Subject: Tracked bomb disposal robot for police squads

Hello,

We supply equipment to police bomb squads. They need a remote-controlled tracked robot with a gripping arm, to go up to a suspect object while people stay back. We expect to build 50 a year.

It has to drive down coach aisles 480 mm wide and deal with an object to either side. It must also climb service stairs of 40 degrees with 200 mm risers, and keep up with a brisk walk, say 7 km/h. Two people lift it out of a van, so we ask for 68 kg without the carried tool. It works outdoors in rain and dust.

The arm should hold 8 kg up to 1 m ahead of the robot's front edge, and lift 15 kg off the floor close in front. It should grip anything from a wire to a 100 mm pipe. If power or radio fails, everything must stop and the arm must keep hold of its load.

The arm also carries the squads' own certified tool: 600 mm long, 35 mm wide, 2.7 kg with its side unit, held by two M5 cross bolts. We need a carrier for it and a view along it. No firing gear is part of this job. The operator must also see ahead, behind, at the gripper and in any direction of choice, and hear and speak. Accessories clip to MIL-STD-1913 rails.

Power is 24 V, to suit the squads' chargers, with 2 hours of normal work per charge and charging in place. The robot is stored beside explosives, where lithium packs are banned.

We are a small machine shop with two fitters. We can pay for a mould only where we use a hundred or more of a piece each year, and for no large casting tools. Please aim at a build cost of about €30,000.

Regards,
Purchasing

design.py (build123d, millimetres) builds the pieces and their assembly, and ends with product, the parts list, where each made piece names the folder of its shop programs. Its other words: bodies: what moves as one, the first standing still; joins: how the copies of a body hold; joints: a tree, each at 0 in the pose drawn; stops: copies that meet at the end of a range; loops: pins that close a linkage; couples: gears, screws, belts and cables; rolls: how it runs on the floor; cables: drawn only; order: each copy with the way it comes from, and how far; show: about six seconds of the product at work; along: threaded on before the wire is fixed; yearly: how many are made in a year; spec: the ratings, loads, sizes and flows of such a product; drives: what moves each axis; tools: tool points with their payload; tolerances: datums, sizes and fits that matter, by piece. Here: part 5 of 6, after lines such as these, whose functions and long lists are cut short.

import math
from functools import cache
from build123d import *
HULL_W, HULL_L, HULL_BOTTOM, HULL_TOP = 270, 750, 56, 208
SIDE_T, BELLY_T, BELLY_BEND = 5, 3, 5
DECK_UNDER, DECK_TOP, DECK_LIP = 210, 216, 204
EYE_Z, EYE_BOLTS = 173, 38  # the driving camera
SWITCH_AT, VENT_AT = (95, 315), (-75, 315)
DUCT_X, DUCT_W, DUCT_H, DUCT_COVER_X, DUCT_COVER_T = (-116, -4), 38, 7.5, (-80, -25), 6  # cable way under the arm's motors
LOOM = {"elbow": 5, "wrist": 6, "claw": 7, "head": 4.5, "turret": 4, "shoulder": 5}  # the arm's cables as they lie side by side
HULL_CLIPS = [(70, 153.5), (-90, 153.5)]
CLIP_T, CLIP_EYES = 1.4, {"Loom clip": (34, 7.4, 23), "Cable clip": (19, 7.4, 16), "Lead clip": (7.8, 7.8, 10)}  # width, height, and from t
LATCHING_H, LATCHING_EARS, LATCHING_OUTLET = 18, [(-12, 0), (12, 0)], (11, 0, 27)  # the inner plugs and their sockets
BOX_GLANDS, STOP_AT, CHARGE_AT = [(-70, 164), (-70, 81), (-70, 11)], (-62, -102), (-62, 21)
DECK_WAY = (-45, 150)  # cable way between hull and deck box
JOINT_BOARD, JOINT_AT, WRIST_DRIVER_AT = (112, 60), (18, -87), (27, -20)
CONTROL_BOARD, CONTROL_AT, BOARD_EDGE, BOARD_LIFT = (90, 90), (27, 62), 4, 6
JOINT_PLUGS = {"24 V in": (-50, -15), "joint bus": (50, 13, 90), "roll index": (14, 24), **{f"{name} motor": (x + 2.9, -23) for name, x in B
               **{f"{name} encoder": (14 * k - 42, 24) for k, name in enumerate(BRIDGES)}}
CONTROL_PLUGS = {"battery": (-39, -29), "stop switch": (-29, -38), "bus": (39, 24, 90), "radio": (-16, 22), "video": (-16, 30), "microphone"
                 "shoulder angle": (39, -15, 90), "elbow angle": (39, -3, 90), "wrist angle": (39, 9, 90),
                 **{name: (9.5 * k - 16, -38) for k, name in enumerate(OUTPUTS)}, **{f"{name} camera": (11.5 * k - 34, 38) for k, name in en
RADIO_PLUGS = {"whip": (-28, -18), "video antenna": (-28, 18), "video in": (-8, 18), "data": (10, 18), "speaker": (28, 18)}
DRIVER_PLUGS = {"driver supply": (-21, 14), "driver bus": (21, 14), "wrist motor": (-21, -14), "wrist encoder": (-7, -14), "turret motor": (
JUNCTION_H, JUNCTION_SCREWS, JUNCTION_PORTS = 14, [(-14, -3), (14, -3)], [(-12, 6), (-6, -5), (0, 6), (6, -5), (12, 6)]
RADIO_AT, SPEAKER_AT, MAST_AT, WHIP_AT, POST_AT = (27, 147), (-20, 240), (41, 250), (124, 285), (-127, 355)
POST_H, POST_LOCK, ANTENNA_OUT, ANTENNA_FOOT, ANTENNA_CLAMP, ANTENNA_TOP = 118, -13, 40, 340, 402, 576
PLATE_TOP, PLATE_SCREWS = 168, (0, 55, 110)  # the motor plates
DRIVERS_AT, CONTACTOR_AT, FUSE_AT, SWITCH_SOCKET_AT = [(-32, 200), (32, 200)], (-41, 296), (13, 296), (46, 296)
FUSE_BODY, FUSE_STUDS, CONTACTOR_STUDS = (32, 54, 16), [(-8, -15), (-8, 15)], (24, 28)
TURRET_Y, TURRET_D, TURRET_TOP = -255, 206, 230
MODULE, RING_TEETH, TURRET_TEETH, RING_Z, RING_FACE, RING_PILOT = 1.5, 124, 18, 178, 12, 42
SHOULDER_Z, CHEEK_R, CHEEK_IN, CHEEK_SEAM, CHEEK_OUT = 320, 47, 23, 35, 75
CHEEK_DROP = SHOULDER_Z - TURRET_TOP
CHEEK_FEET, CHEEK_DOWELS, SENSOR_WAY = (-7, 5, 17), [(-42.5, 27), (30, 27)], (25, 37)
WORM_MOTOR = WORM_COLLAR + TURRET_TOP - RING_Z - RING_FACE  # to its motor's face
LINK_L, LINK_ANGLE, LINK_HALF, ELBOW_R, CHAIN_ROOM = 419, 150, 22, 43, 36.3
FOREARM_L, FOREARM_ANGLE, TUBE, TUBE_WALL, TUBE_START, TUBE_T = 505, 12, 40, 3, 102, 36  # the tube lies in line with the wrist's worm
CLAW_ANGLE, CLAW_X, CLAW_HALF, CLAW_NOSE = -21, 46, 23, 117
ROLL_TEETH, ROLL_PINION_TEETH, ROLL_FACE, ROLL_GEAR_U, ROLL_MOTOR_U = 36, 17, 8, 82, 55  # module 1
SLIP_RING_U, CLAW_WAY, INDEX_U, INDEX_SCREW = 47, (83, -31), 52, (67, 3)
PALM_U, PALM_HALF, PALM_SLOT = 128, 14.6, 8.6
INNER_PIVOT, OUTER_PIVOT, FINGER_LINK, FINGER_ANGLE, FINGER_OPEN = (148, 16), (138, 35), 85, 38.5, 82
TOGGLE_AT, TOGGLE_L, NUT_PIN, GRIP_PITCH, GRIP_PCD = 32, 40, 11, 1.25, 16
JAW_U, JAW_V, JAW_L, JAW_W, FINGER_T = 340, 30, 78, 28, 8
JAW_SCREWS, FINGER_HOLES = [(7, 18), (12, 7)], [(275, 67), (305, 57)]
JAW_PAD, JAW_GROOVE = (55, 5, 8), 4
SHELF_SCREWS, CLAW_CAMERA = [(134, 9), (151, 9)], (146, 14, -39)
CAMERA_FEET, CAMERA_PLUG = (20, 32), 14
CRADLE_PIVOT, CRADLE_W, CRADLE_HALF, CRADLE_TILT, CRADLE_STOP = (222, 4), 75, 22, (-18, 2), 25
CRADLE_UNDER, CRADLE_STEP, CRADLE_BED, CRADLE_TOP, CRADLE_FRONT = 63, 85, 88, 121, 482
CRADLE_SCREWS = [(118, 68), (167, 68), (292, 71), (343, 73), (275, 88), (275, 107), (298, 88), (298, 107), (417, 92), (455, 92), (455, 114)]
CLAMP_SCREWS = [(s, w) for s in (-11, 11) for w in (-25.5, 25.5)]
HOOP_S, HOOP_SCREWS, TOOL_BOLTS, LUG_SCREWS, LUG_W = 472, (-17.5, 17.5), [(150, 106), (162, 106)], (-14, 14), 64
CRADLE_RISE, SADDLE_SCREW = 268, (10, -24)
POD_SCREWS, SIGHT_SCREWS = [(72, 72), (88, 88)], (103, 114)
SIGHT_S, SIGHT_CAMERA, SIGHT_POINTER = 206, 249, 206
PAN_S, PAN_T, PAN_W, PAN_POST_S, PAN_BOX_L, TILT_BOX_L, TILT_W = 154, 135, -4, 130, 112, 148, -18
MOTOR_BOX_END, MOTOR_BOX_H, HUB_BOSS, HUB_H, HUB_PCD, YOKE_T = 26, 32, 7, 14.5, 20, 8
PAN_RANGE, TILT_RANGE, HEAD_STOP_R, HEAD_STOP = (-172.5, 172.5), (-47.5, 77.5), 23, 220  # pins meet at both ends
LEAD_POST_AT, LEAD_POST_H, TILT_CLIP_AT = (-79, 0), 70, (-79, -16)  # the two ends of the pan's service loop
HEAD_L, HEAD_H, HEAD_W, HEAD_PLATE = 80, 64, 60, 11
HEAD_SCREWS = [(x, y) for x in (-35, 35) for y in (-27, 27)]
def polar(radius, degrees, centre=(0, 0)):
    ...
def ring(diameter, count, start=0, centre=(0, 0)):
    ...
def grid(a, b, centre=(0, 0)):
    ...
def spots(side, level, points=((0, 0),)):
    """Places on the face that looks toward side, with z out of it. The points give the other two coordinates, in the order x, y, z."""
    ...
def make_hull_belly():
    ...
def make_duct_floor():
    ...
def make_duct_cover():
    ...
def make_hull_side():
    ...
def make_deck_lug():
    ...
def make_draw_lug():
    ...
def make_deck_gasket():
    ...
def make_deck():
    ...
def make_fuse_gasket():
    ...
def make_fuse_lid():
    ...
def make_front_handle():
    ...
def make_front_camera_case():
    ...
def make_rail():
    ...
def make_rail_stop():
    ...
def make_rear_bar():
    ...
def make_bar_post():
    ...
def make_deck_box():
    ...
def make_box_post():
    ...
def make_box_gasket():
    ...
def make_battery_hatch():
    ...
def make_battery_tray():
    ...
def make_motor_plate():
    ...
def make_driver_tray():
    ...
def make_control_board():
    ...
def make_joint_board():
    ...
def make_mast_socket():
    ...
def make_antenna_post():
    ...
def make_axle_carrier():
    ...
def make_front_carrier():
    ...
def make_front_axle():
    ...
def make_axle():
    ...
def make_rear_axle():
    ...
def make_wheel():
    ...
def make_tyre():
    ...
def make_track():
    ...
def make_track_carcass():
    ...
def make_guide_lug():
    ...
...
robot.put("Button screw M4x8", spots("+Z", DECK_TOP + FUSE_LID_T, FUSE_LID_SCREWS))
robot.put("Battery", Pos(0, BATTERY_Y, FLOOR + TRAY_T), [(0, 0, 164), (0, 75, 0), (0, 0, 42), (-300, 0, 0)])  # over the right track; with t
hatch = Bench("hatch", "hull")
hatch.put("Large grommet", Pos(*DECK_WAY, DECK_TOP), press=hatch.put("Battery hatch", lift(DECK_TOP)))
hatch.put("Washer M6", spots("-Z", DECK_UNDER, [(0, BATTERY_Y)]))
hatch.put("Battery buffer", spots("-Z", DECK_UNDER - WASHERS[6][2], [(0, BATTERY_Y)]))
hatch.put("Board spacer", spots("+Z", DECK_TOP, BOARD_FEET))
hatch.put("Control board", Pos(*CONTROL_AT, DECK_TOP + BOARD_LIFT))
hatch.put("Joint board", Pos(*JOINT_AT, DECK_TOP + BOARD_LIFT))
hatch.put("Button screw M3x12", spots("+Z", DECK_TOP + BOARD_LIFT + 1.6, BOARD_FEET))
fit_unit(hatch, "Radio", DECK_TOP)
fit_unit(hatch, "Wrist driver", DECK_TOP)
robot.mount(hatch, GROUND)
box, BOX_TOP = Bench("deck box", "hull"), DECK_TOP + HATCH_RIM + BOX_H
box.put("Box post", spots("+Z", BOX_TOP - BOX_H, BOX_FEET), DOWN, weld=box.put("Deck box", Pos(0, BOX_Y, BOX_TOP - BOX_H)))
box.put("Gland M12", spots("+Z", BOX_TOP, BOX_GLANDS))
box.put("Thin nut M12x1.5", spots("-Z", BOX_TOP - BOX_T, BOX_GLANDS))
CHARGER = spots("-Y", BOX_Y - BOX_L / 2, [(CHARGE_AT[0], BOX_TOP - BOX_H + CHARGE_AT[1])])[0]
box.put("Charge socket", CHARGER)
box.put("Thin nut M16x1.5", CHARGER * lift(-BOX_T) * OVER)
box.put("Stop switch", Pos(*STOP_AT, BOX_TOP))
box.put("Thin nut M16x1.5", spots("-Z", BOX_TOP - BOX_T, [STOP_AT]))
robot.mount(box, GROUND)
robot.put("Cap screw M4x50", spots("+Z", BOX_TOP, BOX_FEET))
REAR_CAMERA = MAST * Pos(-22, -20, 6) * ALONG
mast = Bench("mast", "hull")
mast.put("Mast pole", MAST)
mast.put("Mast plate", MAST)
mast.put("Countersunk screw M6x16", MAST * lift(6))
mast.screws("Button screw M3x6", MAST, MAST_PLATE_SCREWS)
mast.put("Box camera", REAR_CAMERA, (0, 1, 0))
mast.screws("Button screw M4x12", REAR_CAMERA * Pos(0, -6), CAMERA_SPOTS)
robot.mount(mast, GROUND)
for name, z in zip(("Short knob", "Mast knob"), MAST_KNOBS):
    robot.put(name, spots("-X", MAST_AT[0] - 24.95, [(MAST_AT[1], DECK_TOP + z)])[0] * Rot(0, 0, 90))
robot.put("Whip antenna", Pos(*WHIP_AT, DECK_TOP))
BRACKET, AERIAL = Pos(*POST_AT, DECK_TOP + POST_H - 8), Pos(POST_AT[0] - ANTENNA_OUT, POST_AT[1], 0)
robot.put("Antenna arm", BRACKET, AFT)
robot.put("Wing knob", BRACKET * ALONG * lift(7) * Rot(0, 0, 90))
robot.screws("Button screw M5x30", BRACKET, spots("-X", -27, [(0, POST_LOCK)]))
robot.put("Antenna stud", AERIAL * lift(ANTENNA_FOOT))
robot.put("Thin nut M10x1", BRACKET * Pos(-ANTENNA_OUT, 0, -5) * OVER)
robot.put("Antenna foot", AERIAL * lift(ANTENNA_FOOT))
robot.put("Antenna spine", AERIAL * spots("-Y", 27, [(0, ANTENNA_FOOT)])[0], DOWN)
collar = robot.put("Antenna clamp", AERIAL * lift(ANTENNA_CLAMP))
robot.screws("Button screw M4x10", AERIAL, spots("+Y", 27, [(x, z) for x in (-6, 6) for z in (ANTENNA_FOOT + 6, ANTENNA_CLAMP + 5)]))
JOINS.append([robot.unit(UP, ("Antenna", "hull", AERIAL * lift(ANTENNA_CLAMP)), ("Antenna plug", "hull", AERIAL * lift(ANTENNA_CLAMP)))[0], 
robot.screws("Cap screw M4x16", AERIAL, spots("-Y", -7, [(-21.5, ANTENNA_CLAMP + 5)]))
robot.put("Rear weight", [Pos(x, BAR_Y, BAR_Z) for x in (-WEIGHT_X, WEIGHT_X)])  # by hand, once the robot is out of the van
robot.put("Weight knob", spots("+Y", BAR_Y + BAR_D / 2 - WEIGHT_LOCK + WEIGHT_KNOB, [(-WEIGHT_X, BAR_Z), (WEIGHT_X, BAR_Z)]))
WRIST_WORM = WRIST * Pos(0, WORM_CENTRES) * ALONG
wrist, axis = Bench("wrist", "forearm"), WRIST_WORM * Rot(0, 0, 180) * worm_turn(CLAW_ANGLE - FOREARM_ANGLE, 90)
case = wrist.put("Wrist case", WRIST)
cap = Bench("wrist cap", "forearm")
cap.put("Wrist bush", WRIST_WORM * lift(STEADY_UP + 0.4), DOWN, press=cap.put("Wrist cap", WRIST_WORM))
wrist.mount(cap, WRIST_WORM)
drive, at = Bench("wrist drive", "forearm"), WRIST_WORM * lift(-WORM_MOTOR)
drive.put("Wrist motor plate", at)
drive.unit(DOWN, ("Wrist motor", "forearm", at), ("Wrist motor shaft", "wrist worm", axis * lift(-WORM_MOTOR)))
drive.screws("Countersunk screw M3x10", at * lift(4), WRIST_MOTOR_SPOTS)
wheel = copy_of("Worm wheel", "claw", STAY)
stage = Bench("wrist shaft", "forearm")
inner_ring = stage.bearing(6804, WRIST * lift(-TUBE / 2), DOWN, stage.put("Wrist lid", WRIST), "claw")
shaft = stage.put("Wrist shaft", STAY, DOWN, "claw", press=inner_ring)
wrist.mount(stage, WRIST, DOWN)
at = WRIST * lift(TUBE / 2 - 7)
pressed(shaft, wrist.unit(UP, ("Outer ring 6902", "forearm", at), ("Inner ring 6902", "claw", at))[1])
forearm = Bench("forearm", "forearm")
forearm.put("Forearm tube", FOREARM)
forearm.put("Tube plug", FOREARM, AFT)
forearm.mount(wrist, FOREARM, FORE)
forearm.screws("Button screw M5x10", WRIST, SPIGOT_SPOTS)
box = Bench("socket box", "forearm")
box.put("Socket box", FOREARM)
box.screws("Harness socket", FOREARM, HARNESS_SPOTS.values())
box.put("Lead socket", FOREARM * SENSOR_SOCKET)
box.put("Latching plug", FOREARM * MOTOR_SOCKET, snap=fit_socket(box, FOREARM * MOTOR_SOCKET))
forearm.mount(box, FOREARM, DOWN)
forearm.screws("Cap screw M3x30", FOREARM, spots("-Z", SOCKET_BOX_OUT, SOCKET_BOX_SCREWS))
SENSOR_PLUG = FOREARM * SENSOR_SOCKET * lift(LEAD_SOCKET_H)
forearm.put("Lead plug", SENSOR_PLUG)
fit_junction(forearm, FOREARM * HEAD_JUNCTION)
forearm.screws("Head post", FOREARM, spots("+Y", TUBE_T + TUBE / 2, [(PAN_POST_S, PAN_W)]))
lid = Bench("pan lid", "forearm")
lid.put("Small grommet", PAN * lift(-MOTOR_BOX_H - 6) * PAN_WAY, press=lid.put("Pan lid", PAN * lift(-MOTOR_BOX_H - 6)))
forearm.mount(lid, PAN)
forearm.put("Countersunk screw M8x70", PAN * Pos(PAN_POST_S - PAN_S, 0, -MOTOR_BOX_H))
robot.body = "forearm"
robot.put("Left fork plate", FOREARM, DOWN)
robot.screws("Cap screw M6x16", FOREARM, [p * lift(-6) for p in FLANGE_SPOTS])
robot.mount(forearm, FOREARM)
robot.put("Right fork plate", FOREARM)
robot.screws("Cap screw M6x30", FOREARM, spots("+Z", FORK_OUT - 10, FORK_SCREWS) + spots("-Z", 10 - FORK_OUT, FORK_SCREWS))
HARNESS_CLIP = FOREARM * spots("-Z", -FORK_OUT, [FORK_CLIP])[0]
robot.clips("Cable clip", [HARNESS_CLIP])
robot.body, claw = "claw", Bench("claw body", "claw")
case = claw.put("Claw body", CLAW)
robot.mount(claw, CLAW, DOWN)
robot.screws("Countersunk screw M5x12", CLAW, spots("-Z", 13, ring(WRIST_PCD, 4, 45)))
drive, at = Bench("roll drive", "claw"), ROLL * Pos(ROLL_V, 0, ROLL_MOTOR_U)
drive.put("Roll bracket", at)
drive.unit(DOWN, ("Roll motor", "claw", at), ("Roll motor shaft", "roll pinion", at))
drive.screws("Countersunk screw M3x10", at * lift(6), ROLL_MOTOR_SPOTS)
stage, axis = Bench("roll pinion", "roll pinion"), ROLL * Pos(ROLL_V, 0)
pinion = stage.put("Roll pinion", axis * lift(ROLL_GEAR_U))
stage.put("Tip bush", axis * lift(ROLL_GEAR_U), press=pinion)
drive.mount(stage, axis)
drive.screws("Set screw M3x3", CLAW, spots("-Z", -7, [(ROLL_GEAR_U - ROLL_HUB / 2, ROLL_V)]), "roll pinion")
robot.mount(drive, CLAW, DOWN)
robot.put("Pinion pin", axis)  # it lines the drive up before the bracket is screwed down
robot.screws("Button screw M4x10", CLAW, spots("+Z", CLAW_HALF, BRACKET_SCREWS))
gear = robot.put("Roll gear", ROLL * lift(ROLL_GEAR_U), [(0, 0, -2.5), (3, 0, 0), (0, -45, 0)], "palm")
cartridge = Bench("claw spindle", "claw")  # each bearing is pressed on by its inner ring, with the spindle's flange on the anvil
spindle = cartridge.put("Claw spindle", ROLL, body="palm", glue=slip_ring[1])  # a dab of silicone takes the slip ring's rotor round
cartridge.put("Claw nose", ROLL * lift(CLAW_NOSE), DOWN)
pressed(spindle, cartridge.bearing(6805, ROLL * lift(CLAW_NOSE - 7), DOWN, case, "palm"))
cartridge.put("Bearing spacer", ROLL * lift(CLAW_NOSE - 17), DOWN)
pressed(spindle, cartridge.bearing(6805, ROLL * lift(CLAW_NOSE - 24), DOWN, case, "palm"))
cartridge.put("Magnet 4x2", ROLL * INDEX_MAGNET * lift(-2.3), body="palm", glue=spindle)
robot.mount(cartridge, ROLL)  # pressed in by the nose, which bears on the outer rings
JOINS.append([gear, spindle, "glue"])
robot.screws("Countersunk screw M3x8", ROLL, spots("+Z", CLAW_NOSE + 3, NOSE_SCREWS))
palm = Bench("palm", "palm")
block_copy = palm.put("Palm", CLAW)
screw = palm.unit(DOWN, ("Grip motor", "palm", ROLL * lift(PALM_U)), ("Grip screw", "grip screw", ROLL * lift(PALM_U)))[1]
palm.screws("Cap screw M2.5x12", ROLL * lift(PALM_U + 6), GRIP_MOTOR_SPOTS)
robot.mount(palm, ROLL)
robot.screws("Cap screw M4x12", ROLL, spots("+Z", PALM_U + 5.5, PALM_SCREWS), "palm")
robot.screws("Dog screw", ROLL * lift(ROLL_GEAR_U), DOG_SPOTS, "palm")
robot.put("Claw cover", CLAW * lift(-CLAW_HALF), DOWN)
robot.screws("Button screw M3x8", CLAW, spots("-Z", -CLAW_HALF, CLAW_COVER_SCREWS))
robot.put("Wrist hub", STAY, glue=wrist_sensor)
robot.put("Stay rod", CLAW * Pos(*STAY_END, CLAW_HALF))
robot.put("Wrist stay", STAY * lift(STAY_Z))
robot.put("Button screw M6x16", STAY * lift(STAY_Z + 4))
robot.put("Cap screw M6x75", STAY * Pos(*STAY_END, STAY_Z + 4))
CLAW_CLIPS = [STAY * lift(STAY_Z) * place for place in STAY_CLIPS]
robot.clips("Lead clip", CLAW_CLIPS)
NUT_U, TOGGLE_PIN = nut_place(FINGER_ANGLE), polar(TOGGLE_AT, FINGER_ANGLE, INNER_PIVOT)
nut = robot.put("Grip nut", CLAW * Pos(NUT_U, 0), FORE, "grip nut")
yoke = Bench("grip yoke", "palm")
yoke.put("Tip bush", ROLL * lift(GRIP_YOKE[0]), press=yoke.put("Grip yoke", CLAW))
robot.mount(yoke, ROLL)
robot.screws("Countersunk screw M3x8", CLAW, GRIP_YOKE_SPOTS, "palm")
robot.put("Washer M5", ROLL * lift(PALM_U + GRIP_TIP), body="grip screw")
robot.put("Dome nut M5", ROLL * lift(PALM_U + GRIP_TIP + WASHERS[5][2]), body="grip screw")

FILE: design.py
for side, at in (("upper", CLAW), ("lower", CLAW * OVER)):
    toggle, inner, outer, finger = [f"{side} {part}" for part in ("toggle", "inner link", "outer link", "finger")]
    slant = Rot(0, 0, FINGER_ANGLE)
    robot.put("Toggle link", at * Pos(NUT_U, NUT_PIN) * Rot(0, 0, math.degrees(math.atan2(TOGGLE_PIN[1] - NUT_PIN, TOGGLE_PIN[0] - NUT_U))), FORE, toggle)
    robot.put("Dowel 5x16", at * Pos(NUT_U, NUT_PIN, -8), body="grip nut", press=nut)
    plates = [robot.put("Inner link", at * Pos(*INNER_PIVOT, z) * slant, FORE, inner) for z in (-6.3, 6.3)]
    robot.put("Dowel 5x28", at * Pos(*INNER_PIVOT, -14), body="palm", press=block_copy)
    pressed(robot.put("Dowel 5x16", at * Pos(*TOGGLE_PIN, -8), body=inner), *plates)
    robot.put("Finger", at, FORE, finger)
    pressed(robot.put("Dowel 5x16", at * Pos(*KNUCKLE, -8), body=inner), *plates)
    robot.put("Link axle", [at * Pos(*p) for p in (OUTER_PIVOT, OUTER_KNUCKLE)], body=outer)
    for face, sign in (("+Z", 1), ("-Z", -1)):
        robot.screws("Knuckle sleeve", at, spots(face, sign * (FINGER_T / 2 + 0.1), [OUTER_KNUCKLE]), outer)
        robot.put("Outer link", at * Pos(*OUTER_PIVOT, sign * (PALM_HALF + 2.2)) * slant, (0, 0, sign), outer)
        robot.screws("Button screw M5x12", at, spots(face, sign * (PALM_HALF + 4.2), [OUTER_PIVOT, OUTER_KNUCKLE]), outer)
    jaw = robot.put("Jaw", at * Pos(JAW_U, JAW_V), FORE, finger)
    robot.screws("Button screw M4x25", at * Pos(JAW_U, JAW_V), spots("+Z", JAW_W / 2, JAW_SCREWS), finger)
    level, across = (0, (JAW_PAD[2] - JAW_W, JAW_W - JAW_PAD[2])) if side == "upper" else (JAW_GROOVE, (0,))
    robot.put("Jaw pad", [at * place for place in spots("-Y", JAW_V + level, [(JAW_U + JAW_L, w / 2) for w in across])], body=finger, glue=jaw)
    joint(toggle, "grip nut", toggle, at * Pos(NUT_U, NUT_PIN))
    joint(inner, "palm", inner, at * Pos(*INNER_PIVOT))
    joint(outer, "palm", outer, at * Pos(*OUTER_PIVOT))
    joint(finger, inner, finger, at * Pos(*KNUCKLE))
    LOOPS.append({"between": [toggle, inner], "at": point(at, *TOGGLE_PIN), "axis": heading(at)})
    LOOPS.append({"between": [outer, finger], "at": point(at, *OUTER_KNUCKLE), "axis": heading(at)})
shelf = Bench("claw camera", "palm")
shelf.put("Camera shelf", CLAW)
shelf.put("Box camera", CLAW * Pos(*CLAW_CAMERA), (0, 1, 0))
shelf.screws("Button screw M4x20", CLAW * Pos(*CLAW_CAMERA) * Pos(0, -13), CAMERA_SPOTS)
robot.mount(shelf, CLAW, DOWN)
robot.screws("Cap screw M4x30", CLAW, spots("-Z", CLAW_CAMERA[2], SHELF_SCREWS), "palm")


def motor_unit(name, body, box, at, moves, hub):
    """A camera axis: box, worm gearmotor and bush; and its stop pin."""
    unit = Bench(name, body)
    case = unit.put(box, at)
    unit.put("Head bush", at * lift(HUB_BOSS - 12), press=case)
    unit.unit(DOWN, ("Head motor", body, at * lift(-6)), ("Head motor shaft", moves, hub * lift(-6)))
    unit.screws("Cap screw M3x8", at * lift(-3), HEAD_MOTOR_SPOTS)
    return unit, unit.put("Dowel 3x14", at * Pos(*BOX_PIN, -5), press=case)


# Camera head
drive, pan_pin = motor_unit("pan drive", "forearm", "Pan box", PAN, "camera yoke", PAN)
robot.mount(drive, PAN)
robot.screws("Cap screw M3x30", PAN, spots("+Z", -7, box_screws(PAN_BOX_L)), "forearm")
yoke, tilt_pin = motor_unit("tilt drive", "camera yoke", "Tilt box", TILT, "camera head", HEAD)
yoke.put("Small grommet", TILT * TILT_WAY, press="Tilt box-1")
yoke.clips("Lead clip", [TILT * TILT_CLIP])
yoke.put("Tilt lid", TILT * lift(-MOTOR_BOX_H - 6), DOWN)
yoke.screws("Cap screw M3x30", TILT, spots("+Z", -7, box_screws(TILT_BOX_L)))
plate = yoke.put("Head yoke", PAN * lift(HUB_H), DOWN)
stops("camera pan", PAN_RANGE, pan_pin, 2 * [yoke.put("Dowel 3x14", PAN * Pos(*PAN_PIN, HUB_H - 9), DOWN, press=plate)])
yoke.screws("Button screw M5x16", PAN, spots("-Z", HUB_H, YOKE_SCREWS))
yoke.put("Head hub", PAN, DOWN)
yoke.screws("Countersunk screw M4x14", PAN, spots("+Z", HUB_H + YOKE_T, ring(HUB_PCD, 4, 45)))
robot.mount(yoke, PAN)
robot.screws("Set screw M3x10", PAN, HUB_SCREW, "camera yoke")
head, at = Bench("camera head", "camera head"), HEAD * lift(HUB_H)
head.put("Head hub", HEAD)
plate = head.put("Head plate", at)
stops("camera tilt", TILT_RANGE, tilt_pin, [head.put("Dowel 3x14", at * Pos(*p, -9), DOWN, press=plate) for p in TILT_PINS])
head.screws("Cap screw M4x10", at, spots("+Z", HEAD_PLATE - 6, ring(HUB_PCD, 4, 45)))
head.put("Zoom camera", at * lift(HEAD_PLATE))
case = head.put("Head case", at * lift(HEAD_PLATE))
head.screws("Countersunk screw M3x16", at, spots("-Z", 0, HEAD_SCREWS) + ZOOM_SPOTS)
head.put("Small grommet", at * lift(HEAD_PLATE) * HEAD_WAY, press=case)
head.put("Head window", at * spots("+X", HEAD_L / 2 - 5, [(0, HEAD_PLATE + HEAD_W / 2 - 1)])[0], glue=case)
head.screws("Head lamp", at, spots("+X", HEAD_L / 2, [(0, HEAD_PLATE / 2)]))
head.screws("Button screw M3x8", at, spots("+X", HEAD_L / 2 + 3, [(0, HEAD_PLATE / 2)]))
robot.mount(head, HEAD)
robot.screws("Set screw M3x10", HEAD, HUB_SCREW, "camera head")
POST_CLIP = PAN * Pos(*LEAD_POST_AT, LEAD_POST_H) * Rot(0, 0, -90)
robot.put("Lead post", PAN * Pos(*LEAD_POST_AT), body="forearm")
robot.clips("Lead clip", [POST_CLIP], "forearm")

# Tool cradle: the M16 bolt clamps its lug against the collar
PIVOT, SIGHT = FOREARM * Pos(*CRADLE_PIVOT), CRADLE * ALONG * lift(SIGHT_S)
robot.body = "forearm"
saddle = robot.put("Clamp saddle", FOREARM, (0, -1, 0))
robot.put("Clamp cap", FOREARM, (0, 1, 0))
robot.screws("Cap screw M5x40", FOREARM, spots("+Y", TUBE_T + TUBE / 2 + 8, [(CRADLE_PIVOT[0] + s, w) for s, w in CLAMP_SCREWS]))
robot.screws("Cap screw M6x12", FOREARM, spots("+X", CRADLE_PIVOT[0] + 17, [SADDLE_SCREW]))
robot.screws("Harness plug", FOREARM, HARNESS_SPOTS.values())
stop_pin = robot.put("Dowel 6x30", PIVOT * Pos(0, CRADLE_STOP, 21), press=saddle)
collar = robot.put("Pivot collar", PIVOT * lift(31))
cradle = Bench("cradle", "cradle")
cradle.put("Cradle spine", CRADLE)
lug = cradle.put("Cradle lug", PIVOT, (0, -1, 0))
cradle.screws("Cap screw M6x30", FOREARM, spots("+Y", CRADLE_BED - 7, [(CRADLE_PIVOT[0] + s, LUG_W) for s in LUG_SCREWS]))
cradle.put("Cradle plate", CRADLE * lift(CRADLE_HALF - 4))
cradle.put("Cradle plate", CRADLE * lift(-CRADLE_HALF), DOWN)
cradle.screws("Button screw M4x12", CRADLE, spots("+Z", CRADLE_HALF, CRADLE_SCREWS) + spots("-Z", -CRADLE_HALF, CRADLE_SCREWS))
cradle.put("Carried tool", CRADLE, (0, 1, 0))
cradle.screws("Button screw M5x55", CRADLE, spots("+Z", CRADLE_HALF, TOOL_BOLTS))
cradle.screws("Lock nut M5", CRADLE, spots("-Z", -CRADLE_HALF, TOOL_BOLTS))
cradle.put("Tool hoop", CRADLE * ALONG * Pos(CRADLE_TOP, 0, HOOP_S), FORE)
cradle.screws("Cap screw M4x40", CRADLE, spots("-Y", CRADLE_STEP + 5, [(HOOP_S, w) for w in HOOP_SCREWS]))
cradle.put("Tool pod", CRADLE * lift(CRADLE_HALF))
cradle.screws("Cap screw M4x20", CRADLE, spots("+Z", CRADLE_HALF + 16, POD_SCREWS))
sight, TOOL_EYE = Bench("tool camera", "cradle"), SIGHT * Pos(SIGHT_CAMERA, 0, 16)
sight.put("Camera bracket", SIGHT)
case = sight.put("Tool camera case", TOOL_EYE)
sight.screws("Cap screw M4x25", SIGHT, spots("-Z", 0, ring(22, 2, 0, (SIGHT_CAMERA, 0))))
JOINS.append([sight.unit(UP, ("Ring camera", "cradle", TOOL_EYE * lift(22)), ("Ring camera lens", "cradle", TOOL_EYE * lift(22)))[0], case, "glue"])
sight.put("Pointer", SIGHT * Pos(SIGHT_POINTER, 0, 16))
sight.screws("Thumb screw", SIGHT, spots("+Y", 21.47, [(SIGHT_POINTER, 8)]))
cradle.mount(sight, CRADLE, (0, 1, 0))
cradle.screws("Button screw M4x12", CRADLE, spots("-Z", -CRADLE_HALF - 8, [(SIGHT_S + 8, t) for t in SIGHT_SCREWS]))
robot.mount(cradle, FOREARM)
robot.put("Pivot washer", PIVOT * lift(70))
robot.put("Bolt M16x70", PIVOT * lift(74))
joint("tool tilt", "forearm", "cradle", PIVOT * lift(45), range=CRADLE_TILT, holds_by=[collar, lug])
stops("tool tilt", CRADLE_TILT, stop_pin, 2 * [lug])
joint("camera pan", "forearm", "camera yoke", PAN, range=PAN_RANGE)
joint("camera tilt", "camera yoke", "camera head", HEAD, range=TILT_RANGE)


# ---------------------------------------------------------------- Cables

CABLES, GREY, REAR, FRONT = [], "#8d9096 rubber", (0, 1, 0), (0, -1, 0)


def on(body, frame, *points):
    """Points (x, y, z) of a cable's way; a fourth entry is its direction there."""
    return [(body, Vector(point(frame, *p[:3])), p[3:] and Vector(heading(frame, p[3]))) for p in points]


def in_hull(*points):
    return on("hull", GROUND, *points)


def cable(d, *runs, finish="black rubber"):
    way, through = [p for run in runs for p in run], []
    for k, (body, at, direction) in enumerate(way):
        legs = [q[1] - p[1] for p, q in zip(way[max(k - 1, 0):k + 1], way[max(k, 1):k + 2])]
        direction = direction or sum((leg / leg.length ** 1.5 for leg in legs), Vector())
        through.append([body, [round(v, 1) for v in at], [round(v, 3) for v in direction.normalized()]])
    CABLES.append({"d": d, "finish": finish, "through": through})


def backward(run):
    return [(body, at, direction and -direction) for body, at, direction in run[::-1]]


def socket(name):
    """Down into a socket in the deck box."""
    for (x, y), plugs, height in ((CONTROL_AT, CONTROL_PLUGS, BOARD_LIFT + 2), (JOINT_AT, JOINT_PLUGS, BOARD_LIFT + 2), (RADIO_AT, RADIO_PLUGS, 22), (WRIST_DRIVER_AT, DRIVER_PLUGS, 20)):
        if name in plugs:
            return in_hull(*[(x + plugs[name][0], y - plugs[name][1], DECK_TOP + z, DOWN) for z in (max(20, height + 3), height)])


def port(body, box, k):
    """Into a plug on a junction box."""
    return on(body, box * PORT_SPOTS[k], (0, 0, LEAD_PLUG_L + 3, DOWN), (0, 0, LEAD_PLUG_L, DOWN))


def trunk(body, box):
    return on(body, box, (0, 13, JUNCTION_H / 2, FRONT))


def deck_way(angle, radius=10.5):
    x, y = polar(radius, angle, DECK_WAY)
    return in_hull((x, y, DECK_TOP - 2, UP), (x, y, DECK_TOP + 10, UP))


def box_gland(k):
    return in_hull((*BOX_GLANDS[k], BOX_TOP + 24, DOWN), (*BOX_GLANDS[k], BOX_TOP - 9, DOWN))


def corner(at, comes, goes, radius):
    """Three points of a quarter circle that rounds a corner."""
    at, a, b = Vector(at), Vector(comes), Vector(goes)
    return [(*(at - a * radius), comes), (*(at + (b - a) * radius * (1 - math.sqrt(0.5))), tuple(a + b)), (*(at + b * radius), goes)]

def clipped(body, name, places, lane=0, over=0):
    """Through the eyes of clips, so far beside and over their middle."""
    _, height, out = CLIP_EYES[name]
    return [p for place in places for p in on(body, place, *[(x, lane - out, CLIP_T + height / 2 + over, FORE) for x in (-5, 5)])]


def stud(unit, at, height):
    return in_hull((unit[0] + at[0], unit[1] + at[1], PLATE_TOP + height))


def fuse_tab(name):
    """Out of a terminal at an end of the fuse holder."""
    return on("hull", Pos(*FUSE_AT, PLATE_TOP + 4) * FUSE_TABS[name], (0, 0, 2, UP))


def to_turret(name):
    """In its own lane along the hull's right side, down it, through the duct, and up near the turret's axis, where the cable twists."""
    lane, (_, height, out), low = HULL_LANES[name], CLIP_EYES["Loom clip"], HULL_BOTTOM + DUCT_H / 2
    x, y, z = SIDE_T - HULL_W / 2 + CLIP_T + height / 2, TURRET_Y + lane, HULL_CLIPS[0][1] + out - lane
    return clipped("hull", "Loom clip", RIGHT_CLIPS, lane) + in_hull(*corner((x, y, z), FRONT, DOWN, 60 - lane), *corner((x, y, low), DOWN, FORE, 24), *corner((0, y, low), FORE, UP, 24))


def up_link(name):
    """Through the turret's bore to the link's clips, and round the elbow. The loop behind the left cheek makes 410 mm or more
    up to the first clip; wrapped round the link's heel, with the arm fully forward, the way is 375."""
    x = ARM_LANES[name]
    loop = [(*polar(x, -turn, at), z) for at, turn, z in (((6, 76), 20, 258), ((56, 118), 90, 278), ((108, 90), 175, 298), ((80, 58), 270, 324), ((44, 82), 335, 338))]
    return (to_turret(name) + on("turret", TURRET, (*polar(1.1 * x, -45, (0, -1)), 137), (x, 0, RING_Z + RING_FACE, UP), *corner((x, 0, TURRET_TOP + 26), UP, REAR, 24), *loop)
            + on("lower link", LINK, (112, 58, -28 - x)) + clipped("lower link", "Cable clip", [LINK * place for place in CLIP_SPOTS], x)
            + on("lower link", LINK, (LINK_L + 12, 52, -x, FORE), (LINK_L + 72, 0, -x)) + on("forearm", FOREARM, (-12, 68, -x - 6)))


# Power: battery, fuse, contactor and drivers in 10 mm2; each thinner lead has its own fuse or its driver's limit
COIL, _, LOAD, LINE = [stud(CONTACTOR_AT, at, 30) for at in grid(*CONTACTOR_STUDS)]
cable(6, in_hull((44, 135, 194, REAR), (61, 171, 197), (59, 246, 198)), stud(FUSE_AT, FUSE_STUDS[0], 26), finish="red rubber")
cable(6, stud(FUSE_AT, FUSE_STUDS[1], 26), LINE, finish="red rubber")
cable(6, LOAD, in_hull((-32, 228, 196)), finish="red rubber")
cable(6, LOAD, in_hull((6, 254, 201), (32, 228, 196)), finish="red rubber")
for x, _ in DRIVERS_AT:
    cable(6, in_hull((25 + x / 6, 135, 194, REAR), (x / 2 + 15, 155, 197), (x, 172, 196)))
cable(8, in_hull((33, 347, 161, (0.5, -0.3, 1)), (56, 329, 192), (54, 261, 188), (50, 228, 197, FRONT)))
cable(8, in_hull((-33, 347, 161, (0.5, -0.3, 1)), (-20, 337, 182), (-9, 275, 189), (14, 228, 197)))
for x, side, arch in ((33, "left", (-19, 161, 246)), (-33, "right", (-33, 153, 251))):
    cable(3, in_hull((x, 363, 154, UP), (x - 8, 350, 196), (-66 + x / 11, 325, 203), (-66 + x / 11, 190, 200)), deck_way(128 - x / 2.5),
          in_hull(arch, (10 - x / 6, 108, 250, (1, -0.6, 0))), socket(f"{side} brake"))
cable(3, COIL, in_hull((-42, 235, 204), (-40, 181, 194)), deck_way(90), in_hull((-19, 114, 239), (7, 102, 245)), socket("contactor"))
cable(3, LOAD, in_hull((-14, 300, 204), (-18, 333, 201), (-4, 341, 189)), backward(fuse_tab("15 A feed")), finish="red rubber")
cable(3, fuse_tab("5 A"), in_hull((33, 338, 180), (50, 328, 179)), on("hull", SWITCH_PLUG, (-7.5, 0, 9, FORE)))
cable(4, on("hull", SWITCH_PLUG, (*LATCHING_OUTLET, FORE)), in_hull((64, 266, 200), (88, 278, 198), (SWITCH_AT[0], SWITCH_AT[1] - 6, 194, REAR)))
cable(4, on("hull", SWITCH_PLUG, (7.5, 0, 9, FORE)), in_hull((40, 260, 185), (24, 239, 204), (-22, 203, 203), (-40, 166, 198)), deck_way(60), in_hull((-37, 123, 255)), socket("battery"))
cable(4, fuse_tab("15 A"), in_hull((2, 239, 188), (-6, 202, 201), (-30, 159, 196)), deck_way(30), in_hull((-18, 134, 253), (-36, 69, 236), (-36, -23, 255)), socket("24 V in"))
cable(4, fuse_tab("15 A"), in_hull((20, 227, 196), (15, 175, 200), (-31, 155, 194)), deck_way(2), in_hull((-26, 141, 245), (-31, 84, 222), (-24, 17, 254)), socket("driver supply"))
cable(4, fuse_tab("7.5 A"), in_hull((-24, 235, 198), (-41, 192, 201), (-49, 161, 198)), deck_way(165), in_hull((-68, 117, 250), (-52, 40, 221, FRONT), (-46, -76, 221, FRONT), (-46, -104, 234)), on("hull", CHARGER, (0, 0, -14)))
cable(3, in_hull((14, 172, 196), (0, 175, 197), (-14, 172, 196)))
cable(3, in_hull((-14, 172, 196), (-14, 152, 200)), deck_way(-25), in_hull((-5, 115, 250), (25, 85, 252), (55, 55, 250)), socket("bus"))
cable(3, backward(socket("bus")), in_hull((62, 5, 252)), socket("driver bus"))
cable(3, backward(socket("driver bus")), in_hull((60, -65, 252)), socket("joint bus"))
cable(3, in_hull((*STOP_AT, BOX_TOP - 26, DOWN), (-60, -84, 221, REAR), (-58, 50, 221, REAR), (-18, 98, 250)), socket("stop switch"))

# Radio, cameras on the hull, speaker and turret motor
cable(3, backward(socket("data")), in_hull((32, 112, 251), (15, 54, 250)), socket("radio"))
cable(4, backward(socket("video in")), in_hull((16, 112, 252, FRONT), (6, 48, 252, FRONT)), socket("video"))
cable(3, in_hull((*WHIP_AT, DECK_TOP - 8, DOWN), (108, 270, 194), (84, 170, 200), (10, 143, 204)), deck_way(-48), in_hull((-18, 156, 251)), socket("whip"))
cable(3, in_hull((0, 14 - HULL_L / 2, EYE_Z, REAR), (25, -343, 166), (84, -312, 165), (120, -220, 162)), clipped("hull", "Lead clip", LEFT_CLIPS[::-1], 2.1),
      in_hull((112, 117, 183), (60, 156, 207), (-14, 150, 193)), deck_way(-70), in_hull((-28, 97, 240), (-12, 29, 249)), socket("front camera"))
cable(4, on("hull", SLEWER, (122, 20, -25, FORE)), in_hull((109, -127, 161)), clipped("hull", "Lead clip", LEFT_CLIPS[::-1], -1.6),
      in_hull((106, 112, 185), (41, 155, 207), (-15, 156, 191)), deck_way(-95), in_hull((-45, 80, 244), (16, 8, 252, (1, -1, 0))))
cable(4, on("hull", REAR_CAMERA, (-CAMERA_PLUG, 20, 0, AFT)), in_hull((-2, 204, 436), (-20, 214, 420), (-14, 222, 365), (-4, 222, 330), (-16, 218, 312), (-54, 206, 306)), box_gland(0),
      in_hull((-66, 140, 230), (-30, 60, 246), (-6, 34, 251)), socket("rear camera"), finish=GREY)
cable(4, on("hull", AERIAL, (0, 0, ANTENNA_CLAMP - 46, DOWN), (0, 0, ANTENNA_FOOT - 30, DOWN)), in_hull((-156, 348, 278), (-124, 335, 241), (-104, 300, 224), (-100, 190, 240), (-92, 125, 305), (-76, 94, 308)),
      box_gland(1), in_hull((-52, 100, 232), (-16, 122, 251)), socket("video antenna"))
cable(4, in_hull((*SPEAKER_AT, DECK_TOP + 74, UP), (-42, 232, 314), (-57, 170, 314), (-58, 90, 304), (-66, 30, 306)), box_gland(2), in_hull((-48, 30, 236), (20, 70, 254), (48, 112, 252)), socket("speaker"), finish=GREY)

# Shoulder and elbow motors with their brakes, each with a bow for the slew; the turret's sensors, lamps and microphone plug into a junction box
for name, way, turn in zip(("shoulder", "elbow"), (((-98, 166, 189), (-118, 122, 174)), ((-90, 159, 198), (-114, 114, 201))), (0, 180)):
    cable(LOOM[name], in_hull((-50, 172, 197), *way), to_turret(name), on("turret", TURRET * Rot(0, 0, turn), (9, 19, 108), (8, 22, 124), (2, 23, 131), (*[0.6 * v for v in WORMS_AT[0]], 135)))
cable(3, in_hull((-50, 172, 197), (-53, 158, 197)), deck_way(-125), in_hull((-16, 118, 250), (26, 106, 251)), socket("arm brakes"))
TURRET_BOX = ("turret", TURRET * lift(RING_Z) * TURRET_JUNCTION)
SPLICES = {"turret": (45, 84, 244), "claw": (-24, -48, 252), "wrist": (-24, 10, 232), "head": (-2, -48, 252)}
cable(LOOM["turret"], in_hull((*SPLICES["turret"], AFT), (-38, 97, 245), (-53, 146, 236)), backward(deck_way(188)), in_hull((-66, 157, 190), (-100, 140, 185), (-119, 112, 176)), to_turret("turret"),
      on("turret", TURRET, (0, 11, 160, UP)), trunk(*TURRET_BOX))
for k, ((_, at, _, _), (x, y)) in enumerate(zip(CHEEKS, SENSOR_WAYS)):
    side = math.copysign(1, x)
    cable(2, on("turret", at, (15, -13, 41), (24, -18, 36), (SENSOR_WAY[0], -25, CHEEK_SEAM - 1.5, FRONT), (SENSOR_WAY[0], -CHEEK_DROP, CHEEK_SEAM - 1.3, FRONT)),
          on("turret", TURRET, (x, y, RING_Z + 10, DOWN), (20 * side, y / 4 + 8, 156), (13 * side, 34, 146)), port(*TURRET_BOX, 4 * k))
    cable(2, on("turret", TURRET, (29 * side, -CHEEK_R - 2, 269, DOWN), (26 * side, -50, 252), (16 * side, -44, 245), (7 * side, -18, 247), (5.5 * side, -8, TURRET_TOP, DOWN), (5.5 * side, -8, 190, DOWN),
                (13 * side, -2, 166), (9 * side, 32, 143)), port(*TURRET_BOX, 1 + 2 * k))
cable(2, on("turret", TURRET, (*MICROPHONE_AT, TURRET_TOP - 12, DOWN), (*MICROPHONE_AT, RING_Z + 10, DOWN), (-14, 0, 148), (-2, 34, 144)), port(*TURRET_BOX, 2))

# Wrist and claw each have a harness to the socket box; the claw's lead, the wrist's motor and its sensor plug into that
INLETS = {name: FOREARM * place for name, place in HARNESS_SPOTS.items()}
cable(LOOM["claw"], in_hull(SPLICES["claw"], (-48, 30, 248), (-53, 111, 253), (-48, 146, 244)), backward(deck_way(90, 3.2)), in_hull((-50, 151, 195), (-77, 144, 180), (-109, 113, 186)), up_link("claw"),
      on("forearm", FOREARM, (90, 71, -44)), clipped("forearm", "Cable clip", [HARNESS_CLIP], -3.5), on("forearm", FOREARM, (262, 64, -64)), on("forearm", INLETS["claw"], (*PLUG_OUTLET, AFT)))
cable(LOOM["wrist"], in_hull(SPLICES["wrist"], (-28, 76, 233), (-45, 135, 245), (-45, 143, 238)), backward(deck_way(-90, 3.6)), in_hull((-49, 144, 201), (-65, 135, 191), (-107, 110, 194)), up_link("wrist"),
      on("forearm", FOREARM, (82, 59, -48)), clipped("forearm", "Cable clip", [HARNESS_CLIP], 3.5), on("forearm", INLETS["wrist"], (*PLUG_OUTLET, AFT)))
cable(4, on("forearm", INLETS["claw"], (0, 0, -8)), on("forearm", FOREARM, (303, 41, -29)), on("forearm", INLETS["outlet"], (0, 0, -9)))
cable(3, on("forearm", INLETS["wrist"], (0, 0, -8)), on("forearm", FOREARM * MOTOR_SOCKET, (-7.5, 0, 9, FORE)))
cable(4, on("forearm", WRIST_WORM, (0, 10, -WORM_MOTOR - WRIST_MOTOR_L, DOWN)), on("forearm", FOREARM, *corner((200, TUBE_T, 13), AFT, DOWN, 13), *corner((200, TUBE_T, -14), DOWN, FORE, 14)[1:]),
      on("forearm", FOREARM * MOTOR_SOCKET, (*LATCHING_OUTLET, AFT)))
cable(7, on("forearm", INLETS["outlet"], (*PLUG_OUTLET, FORE)), on("forearm", FOREARM, (266, 66, 22), (268, 22, 32), (300, -8, 36), (370, 4, 40), (450, -2, 46)),
      clipped("claw", "Lead clip", CLAW_CLIPS), on("claw", STAY, (85, -42, 40), (92, -46, 20, DOWN)), on("claw", CLAW, (*CLAW_WAY, CLAW_HALF + 2, DOWN), (*CLAW_WAY, 18, DOWN)), finish="#55575c rubber")
cable(2, on("forearm", WRIST, (-17, 11, 25), (-45, 18, 26), (-80, 16, 18), (-108, 17, -18)), on("forearm", SENSOR_PLUG, (0, 0, LEAD_PLUG_L, DOWN)))
for end in (((22, -9, 8), (16, -3, 3), (SLIP_RING_U - 20, 0, 0, FORE)), ((10, -8, 4), (ROLL_MOTOR_U - 56, -15.5, 0))):
    cable(2.5, on("claw", CLAW, (*CLAW_WAY, 18), (75, -20, 7), (62, -9, 16), (38, -10, 11), *end))
cable(1.5, on("claw", CLAW, (62, -9, 16, AFT), (56, -3, 16.5, REAR)))
cable(2.5, on("palm", CLAW, (SLIP_RING_U + 8, 0, 0), (PALM_U - 68, 0, 0)))
cable(0.8, on("palm", CLAW, (SLIP_RING_U + 8, 0, -2, FORE), (58, 0, -6, DOWN), (62, 0, -10.5, FORE), (PALM_U - 7, 0, -10.5, FORE), (PALM_U - 3.5, 0, -14, DOWN), (PALM_U - 3.5, 0, -20, DOWN)))
cable(2.8, on("palm", CLAW, (PALM_U - 3.5, 0, -20, DOWN), (PALM_U - 4.5, 20, -37), (CLAW_CAMERA[0] - CAMERA_PLUG, CLAW_CAMERA[1] + 20, CLAW_CAMERA[2], FORE)))

# Pan, tilt, zoom camera, tool camera and pointer plug into a junction box on the forearm's rear end
HEAD_BOX = ("forearm", FOREARM * HEAD_JUNCTION)


def pan_loop(over):
    """From the post to the tilt box. The loop is 197 long; round the box, at the pan's stops, the way is 138.
    From there the zoom camera's lead has 222 to its grommet, where the lowest tilt takes 130."""
    return (backward(clipped("forearm", "Lead clip", [POST_CLIP], over=over)) + on("forearm", PAN, *[(x, y, LEAD_POST_H + 5 + over) for x, y in ((-108, 30), (-126, 58), (-102, 81), (-42, 65))])
            + backward(clipped("camera yoke", "Lead clip", [TILT * TILT_CLIP], -over)))


cable(LOOM["head"], in_hull(SPLICES["head"], (-40, 45, 246), (-60, 100, 248), (-61, 122, 250)), backward(deck_way(-150)), in_hull((-66, 150, 191), (-94, 137, 187), (-117, 112, 181)), up_link("head"),
      on("forearm", FOREARM, (50, 76, -16)), trunk(*HEAD_BOX))
cable(3.5, backward(port(*HEAD_BOX, 2)), on("forearm", FOREARM, (56, 56, 3), (80, 70, 3)), on("forearm", PAN, (-67, 0, -40, UP), (-66, 0, -26), (-62.5, 0, -18)))
cable(3.5, backward(port(*HEAD_BOX, 0)), on("forearm", FOREARM, (49, 62, -9), (57, 130, 16), (62, 186, 24), (64, 202, 17)), pan_loop(-2),
      on("camera yoke", TILT, (-72, 25, 9), (-75, 14, 16), (-79, 4, 12)), on("camera yoke", TILT * TILT_WAY, (0, 0, 2, DOWN), (0, 0, -6, DOWN)), on("camera yoke", TILT, (-62.5, 0, -22, FORE)))
cable(4, backward(port(*HEAD_BOX, 1)), on("forearm", FOREARM, (42, 54, -6), (50, 130, 20), (60, 186, 30), (64, 205, 22)), pan_loop(1.8),
      on("camera yoke", PAN, (-38, -18, 86), (-70, -34, 91)), on("camera head", HEAD, (-92, -3, 39), (-68, 8, 39), (-44, 0, 39.5, FORE), (-30, 0, 39.5, FORE)))
cable(4, backward(port(*HEAD_BOX, 4)), on("forearm", FOREARM, (58, 56, 13), (120, 64, 22), (178, 80, 34)),
      on("cradle", CRADLE, (198, 150, -28), (190, 190, -12), (184, 208, 14), (182, 238, 22), (SIGHT_S - 2, SIGHT_CAMERA, 0, FORE), (SIGHT_S + 38, SIGHT_CAMERA, 0, FORE)))
cable(2, backward(port(*HEAD_BOX, 3)), on("forearm", FOREARM, (52, 52, 9), (120, 68, 22), (176, 84, 34)), on("cradle", CRADLE, (194, 150, -28), (188, 194, -12), (SIGHT_S, SIGHT_POINTER, 0, FORE)))
cable(2, on("camera head", HEAD, (-44, 0, 39.5), (-48, -21, 31), (-33, -37, 23), (32, -41, 20), (HEAD_L / 2 + 1.5, -30, 20, REAR)))

# In the deck box each harness fans out to its keyed plugs
for splice, names in ((SPLICES["claw"], ("grip motor", "roll motor", "grip encoder", "roll encoder", "roll index", "claw camera")),
                      (SPLICES["wrist"], ("wrist motor", "wrist encoder")), ((-28, 76, 233), ("wrist angle", "arm brakes")),
                      (SPLICES["turret"], ("shoulder angle", "elbow angle", "lamps", "microphone")), ((16, 8, 252), ("turret motor", "turret encoder")),
                      (SPLICES["head"], ("pan motor", "tilt motor", "pan encoder", "tilt encoder")), ((-40, 45, 246), ("tool camera", "zoom camera", "pointer", "lamps"))):
    for name in names:
        plug = socket(name)
        near = plug[0][1] + (Vector(splice) - plug[0][1]).normalized() * 12
        cable(2, in_hull(splice, (near.X, near.Y, 249, (near.X - splice[0], near.Y - splice[1], 0))), plug)

if __name__ == "__main__":
    assembly = Compound(children=[
        *[place * make_hull_belly() for place in PLACES["Hull belly"]],  # Hull belly
        *[place * make_battery_tray() for place in PLACES["Battery tray"]],  # Battery tray
        *[place * make_duct_floor() for place in PLACES["Duct floor"]],  # Duct floor
        *[place * make_hull_side() for place in PLACES["Hull side"]],  # Hull side
        *[place * make_deck_lug() for place in PLACES["Deck lug"]],  # Deck lug
        *[place * make_draw_lug() for place in PLACES["Draw lug"]],  # Draw lug
        *[place * make_loom_clip() for place in PLACES["Loom clip"]],  # Loom clip
        *[place * standard("Button screw M4x6") for place in PLACES["Button screw M4x6"]],  # Button screw M4x6
        *[place * make_lead_clip() for place in PLACES["Lead clip"]],  # Lead clip
        *[place * make_latch() for place in PLACES["Latch"]],  # Latch
        *[place * standard("Button screw M4x12") for place in PLACES["Button screw M4x12"]],  # Button screw M4x12
        *[place * standard("Lock nut M4") for place in PLACES["Lock nut M4"]],  # Lock nut M4
        *[place * make_front_camera_case() for place in PLACES["Front camera case"]],  # Front camera case
        *[place * make_ring_camera() for place in PLACES["Ring camera"]],  # Ring camera
        *[place * make_ring_camera_lens() for place in PLACES["Ring camera lens"]],  # Ring camera lens
        *[place * standard("Button screw M4x10") for place in PLACES["Button screw M4x10"]],  # Button screw M4x10
        *[place * make_front_handle() for place in PLACES["Front handle"]],  # Front handle
        *[place * standard("Cap screw M6x35") for place in PLACES["Cap screw M6x35"]],  # Cap screw M6x35
        *[place * standard("Lock nut M6") for place in PLACES["Lock nut M6"]],  # Lock nut M6
        *[place * make_tow_loop() for place in PLACES["Tow loop"]],  # Tow loop
        *[place * make_front_carrier() for place in PLACES["Front carrier"]],  # Front carrier
        *[place * standard("Outer ring 6004") for place in PLACES["Outer ring 6004"]],  # Outer ring 6004
        *[place * standard("Inner ring 6004") for place in PLACES["Inner ring 6004"]],  # Inner ring 6004
        *[place * make_axle_seal() for place in PLACES["Axle seal"]],  # Axle seal
        *[place * make_front_axle() for place in PLACES["Front axle"]],  # Front axle
        *[place * make_circlip() for place in PLACES["Circlip"]],  # Circlip
        *[place * standard("Key 6x6x45") for place in PLACES["Key 6x6x45"]],  # Key 6x6x45
        *[place * standard("Washer M5") for place in PLACES["Washer M5"]],  # Washer M5
        *[place * standard("Cap screw M5x16") for place in PLACES["Cap screw M5x16"]],  # Cap screw M5x16
        *[place * standard("Stud M5x45") for place in PLACES["Stud M5x45"]],  # Stud M5x45
        *[place * standard("Lock nut M5") for place in PLACES["Lock nut M5"]],  # Lock nut M5
        *[place * make_wheel() for place in PLACES["Wheel"]],  # Wheel
        *[place * make_tyre() for place in PLACES["Tyre"]],  # Tyre
        *[place * standard("Washer M20") for place in PLACES["Washer M20"]],  # Washer M20
        *[place * make_linch_pin() for place in PLACES["Linch pin"]],  # Linch pin
        *[place * make_axle_carrier() for place in PLACES["Axle carrier"]],  # Axle carrier
        *[place * make_axle() for place in PLACES["Axle"]],  # Axle
        *[place * standard("Cap screw M5x12") for place in PLACES["Cap screw M5x12"]],  # Cap screw M5x12
        *[place * make_axle_sprocket() for place in PLACES["Axle sprocket"]],  # Axle sprocket
        *[place * standard("Set screw M5x10") for place in PLACES["Set screw M5x10"]],  # Set screw M5x10
        *[place * make_rear_axle() for place in PLACES["Rear axle"]],  # Rear axle
        *[place * make_motor_plate() for place in PLACES["Motor plate"]],  # Motor plate
        *[place * make_track_motor() for place in PLACES["Track motor"]],  # Track motor
        *[place * make_track_motor_shaft() for place in PLACES["Track motor shaft"]],  # Track motor shaft
        *[place * standard("Bolt M5x20") for place in PLACES["Bolt M5x20"]],  # Bolt M5x20
        *[place * make_motor_sprocket() for place in PLACES["Motor sprocket"]],  # Motor sprocket
        *[place * standard("Set screw M5x8") for place in PLACES["Set screw M5x8"]],  # Set screw M5x8
        *[place * make_motor_chain() for place in PLACES["Motor chain"]],  # Motor chain
        *[place * make_axle_chain() for place in PLACES["Axle chain"]],  # Axle chain
        *[place * standard("Thin nut M5") for place in PLACES["Thin nut M5"]],  # Thin nut M5
        *[place * make_chain_shoe() for place in PLACES["Chain shoe"]],  # Chain shoe
        *[place * standard("Button screw M5x60") for place in PLACES["Button screw M5x60"]],  # Button screw M5x60
        *[place * standard("Button screw M5x12") for place in PLACES["Button screw M5x12"]],  # Button screw M5x12
        *[place * make_track_carcass() for place in PLACES["Track carcass"]],  # Track carcass
        *[place * make_track() for place in PLACES["Track"]],  # Track
        *[place * make_guide_lug() for place in PLACES["Guide lug"]],  # Guide lug
        *[place * make_lug_screw() for place in PLACES["Lug screw"]],  # Lug screw
        *[place * make_driver_tray() for place in PLACES["Driver tray"]],  # Driver tray
        *[place * make_power_driver() for place in PLACES["Power driver"]],  # Power driver
        *[place * make_contactor() for place in PLACES["Contactor"]],  # Contactor
        *[place * make_fuse_holder() for place in PLACES["Fuse holder"]],  # Fuse holder
        *[place * make_latching_socket() for place in PLACES["Latching socket"]],  # Latching socket
        *[place * standard("Button screw M3x6") for place in PLACES["Button screw M3x6"]],  # Button screw M3x6
        *[place * make_left_link_half() for place in PLACES["Left link half"]],  # Left link half
        *[place * standard("Dowel 5x28") for place in PLACES["Dowel 5x28"]],  # Dowel 5x28
        *[place * make_diamond_pin() for place in PLACES["Diamond pin"]],  # Diamond pin
        *[place * standard("Outer ring 6005") for place in PLACES["Outer ring 6005"]],  # Outer ring 6005
        *[place * standard("Inner ring 6005") for place in PLACES["Inner ring 6005"]],  # Inner ring 6005
        *[place * make_sprocket_shaft() for place in PLACES["Sprocket shaft"]],  # Sprocket shaft
        *[place * make_elbow_shaft() for place in PLACES["Elbow shaft"]],  # Elbow shaft
        *[place * make_elbow_sprocket() for place in PLACES["Elbow sprocket"]],  # Elbow sprocket
        *[place * make_elbow_chain() for place in PLACES["Elbow chain"]],  # Elbow chain
        *[place * standard("Dowel 8x16") for place in PLACES["Dowel 8x16"]],  # Dowel 8x16
        *[place * make_right_link_half() for place in PLACES["Right link half"]],  # Right link half
        *[place * make_shaft_bush() for place in PLACES["Shaft bush"]],  # Shaft bush
        *[place * make_shoulder_shaft() for place in PLACES["Shoulder shaft"]],  # Shoulder shaft
        *[place * standard("Dowel 8x12") for place in PLACES["Dowel 8x12"]],  # Dowel 8x12
        *[place * standard("Countersunk screw M6x12") for place in PLACES["Countersunk screw M6x12"]],  # Countersunk screw M6x12
        *[place * standard("Cap screw M4x25") for place in PLACES["Cap screw M4x25"]],  # Cap screw M4x25
        *[place * standard("Cap screw M5x70") for place in PLACES["Cap screw M5x70"]],  # Cap screw M5x70
        *[place * standard("Set screw M4x4") for place in PLACES["Set screw M4x4"]],  # Set screw M4x4
        *[place * standard("Button screw M5x8") for place in PLACES["Button screw M5x8"]],  # Button screw M5x8
        *[place * make_bumper() for place in PLACES["Bumper"]],  # Bumper
        *[place * make_cable_clip() for place in PLACES["Cable clip"]],  # Cable clip
        *[place * make_turret_disc() for place in PLACES["Turret disc"]],  # Turret disc
        *[place * make_ring_gear() for place in PLACES["Ring gear"]],  # Ring gear
        *[place * make_microphone() for place in PLACES["Microphone"]],  # Microphone
        *[place * make_turret_grommet() for place in PLACES["Turret grommet"]],  # Turret grommet
        *[place * standard("Dowel 4x16") for place in PLACES["Dowel 4x16"]],  # Dowel 4x16
        *[place * standard("Dowel 6x16") for place in PLACES["Dowel 6x16"]],  # Dowel 6x16
        *[place * make_junction_box() for place in PLACES["Junction box"]],  # Junction box
        *[place * standard("Button screw M3x20") for place in PLACES["Button screw M3x20"]],  # Button screw M3x20
        *[place * make_lead_plug() for place in PLACES["Lead plug"]],  # Lead plug
        *[place * make_cheek_plate() for place in PLACES["Cheek plate"]],  # Cheek plate
        *[place * make_bearing_retainer() for place in PLACES["Bearing retainer"]],  # Bearing retainer
        *[place * make_flanged_bush() for place in PLACES["Flanged bush"]],  # Flanged bush
        *[place * make_worm_steady() for place in PLACES["Worm steady"]],  # Worm steady
        *[place * standard("Countersunk screw M4x20") for place in PLACES["Countersunk screw M4x20"]],  # Countersunk screw M4x20
        *[place * make_angle_sensor() for place in PLACES["Angle sensor"]],  # Angle sensor
        *[place * make_angle_sensor_rotor() for place in PLACES["Angle sensor rotor"]],  # Angle sensor rotor
        *[place * standard("Button screw M3x8") for place in PLACES["Button screw M3x8"]],  # Button screw M3x8
        *[place * make_pinion_shaft() for place in PLACES["Pinion shaft"]],  # Pinion shaft
        *[place * make_worm_wheel() for place in PLACES["Worm wheel"]],  # Worm wheel
        *[place * make_worm() for place in PLACES["Worm"]],  # Worm
        *[place * make_thrust_bearing() for place in PLACES["Thrust bearing"]],  # Thrust bearing
        *[place * make_sensor_sleeve() for place in PLACES["Sensor sleeve"]],  # Sensor sleeve
        *[place * make_output_gear() for place in PLACES["Output gear"]],  # Output gear
        *[place * make_gear_case() for place in PLACES["Gear case"]],  # Gear case
        *[place * make_small_bush() for place in PLACES["Small bush"]],  # Small bush
        *[place * standard("Cap screw M4x45") for place in PLACES["Cap screw M4x45"]],  # Cap screw M4x45
        *[place * standard("Outer ring 6903") for place in PLACES["Outer ring 6903"]],  # Outer ring 6903
        *[place * standard("Inner ring 6903") for place in PLACES["Inner ring 6903"]],  # Inner ring 6903
        *[place * make_large_thrust_bearing() for place in PLACES["Large thrust bearing"]],  # Large thrust bearing
        *[place * make_arm_motor() for place in PLACES["Arm motor"]],  # Arm motor
        *[place * make_arm_motor_shaft() for place in PLACES["Arm motor shaft"]],  # Arm motor shaft
        *[place * standard("Countersunk screw M4x12") for place in PLACES["Countersunk screw M4x12"]],  # Countersunk screw M4x12
        *[place * make_led_strip() for place in PLACES["LED strip"]],  # LED strip
        *[place * make_deck() for place in PLACES["Deck"]],  # Deck
        *[place * make_deck_gasket() for place in PLACES["Deck gasket"]],  # Deck gasket
        *[place * make_box_gasket() for place in PLACES["Box gasket"]],  # Box gasket
        *[place * make_fuse_gasket() for place in PLACES["Fuse gasket"]],  # Fuse gasket
        *[place * make_slewing_housing() for place in PLACES["Slewing housing"]],  # Slewing housing
        *[place * make_slewing_outer_ring() for place in PLACES["Slewing outer ring"]],  # Slewing outer ring
        *[place * make_slewing_inner_ring() for place in PLACES["Slewing inner ring"]],  # Slewing inner ring
        *[place * standard("Countersunk screw M5x20") for place in PLACES["Countersunk screw M5x20"]],  # Countersunk screw M5x20
        *[place * make_turret_seal() for place in PLACES["Turret seal"]],  # Turret seal
        *[place * standard("Cap screw M6x20") for place in PLACES["Cap screw M6x20"]],  # Cap screw M6x20
        *[place * make_turret_motor_plate() for place in PLACES["Turret motor plate"]],  # Turret motor plate
        *[place * make_turret_motor() for place in PLACES["Turret motor"]],  # Turret motor
        *[place * make_turret_motor_shaft() for place in PLACES["Turret motor shaft"]],  # Turret motor shaft
        *[place * make_turret_pinion() for place in PLACES["Turret pinion"]],  # Turret pinion
        *[place * make_motor_pillar() for place in PLACES["Motor pillar"]],  # Motor pillar
        *[place * standard("Countersunk screw M5x45") for place in PLACES["Countersunk screw M5x45"]],  # Countersunk screw M5x45
        *[place * make_speaker() for place in PLACES["Speaker"]],  # Speaker
        *[place * standard("Button screw M4x8") for place in PLACES["Button screw M4x8"]],  # Button screw M4x8
        *[place * make_main_switch() for place in PLACES["Main switch"]],  # Main switch
        *[place * standard("Thin nut M16x1.5") for place in PLACES["Thin nut M16x1.5"]],  # Thin nut M16x1.5
        *[place * make_breather() for place in PLACES["Breather"]],  # Breather
        *[place * make_bar_post() for place in PLACES["Bar post"]],  # Bar post
        *[place * make_mast_socket() for place in PLACES["Mast socket"]],  # Mast socket
        *[place * standard("Countersunk screw M6x16") for place in PLACES["Countersunk screw M6x16"]],  # Countersunk screw M6x16
        *[place * make_rear_bar() for place in PLACES["Rear bar"]],  # Rear bar
        *[place * make_antenna_post() for place in PLACES["Antenna post"]],  # Antenna post
        *[place * make_rail() for place in PLACES["Rail"]],  # Rail
        *[place * standard("Cap screw M5x25") for place in PLACES["Cap screw M5x25"]],  # Cap screw M5x25
        *[place * make_rail_stop() for place in PLACES["Rail stop"]],  # Rail stop
        *[place * standard("Button screw M5x16") for place in PLACES["Button screw M5x16"]],  # Button screw M5x16
        *[place * make_latch_keeper() for place in PLACES["Latch keeper"]],  # Latch keeper
        *[place * make_duct_cover() for place in PLACES["Duct cover"]],  # Duct cover
        *[place * make_latching_plug() for place in PLACES["Latching plug"]],  # Latching plug
        *[place * make_fuse_lid() for place in PLACES["Fuse lid"]],  # Fuse lid
        *[place * make_battery() for place in PLACES["Battery"]],  # Battery
        *[place * make_battery_hatch() for place in PLACES["Battery hatch"]],  # Battery hatch
        *[place * make_large_grommet() for place in PLACES["Large grommet"]],  # Large grommet
        *[place * standard("Washer M6") for place in PLACES["Washer M6"]],  # Washer M6
        *[place * make_battery_buffer() for place in PLACES["Battery buffer"]],  # Battery buffer
        *[place * make_board_spacer() for place in PLACES["Board spacer"]],  # Board spacer
        *[place * make_control_board() for place in PLACES["Control board"]],  # Control board
        *[place * make_joint_board() for place in PLACES["Joint board"]],  # Joint board
        *[place * standard("Button screw M3x12") for place in PLACES["Button screw M3x12"]],  # Button screw M3x12
        *[place * make_radio() for place in PLACES["Radio"]],  # Radio
        *[place * make_wrist_driver() for place in PLACES["Wrist driver"]],  # Wrist driver
        *[place * make_deck_box() for place in PLACES["Deck box"]],  # Deck box
        *[place * make_box_post() for place in PLACES["Box post"]],  # Box post
        *[place * standard("Gland M12") for place in PLACES["Gland M12"]],  # Gland M12
        *[place * standard("Thin nut M12x1.5") for place in PLACES["Thin nut M12x1.5"]],  # Thin nut M12x1.5
        *[place * make_charge_socket() for place in PLACES["Charge socket"]],  # Charge socket
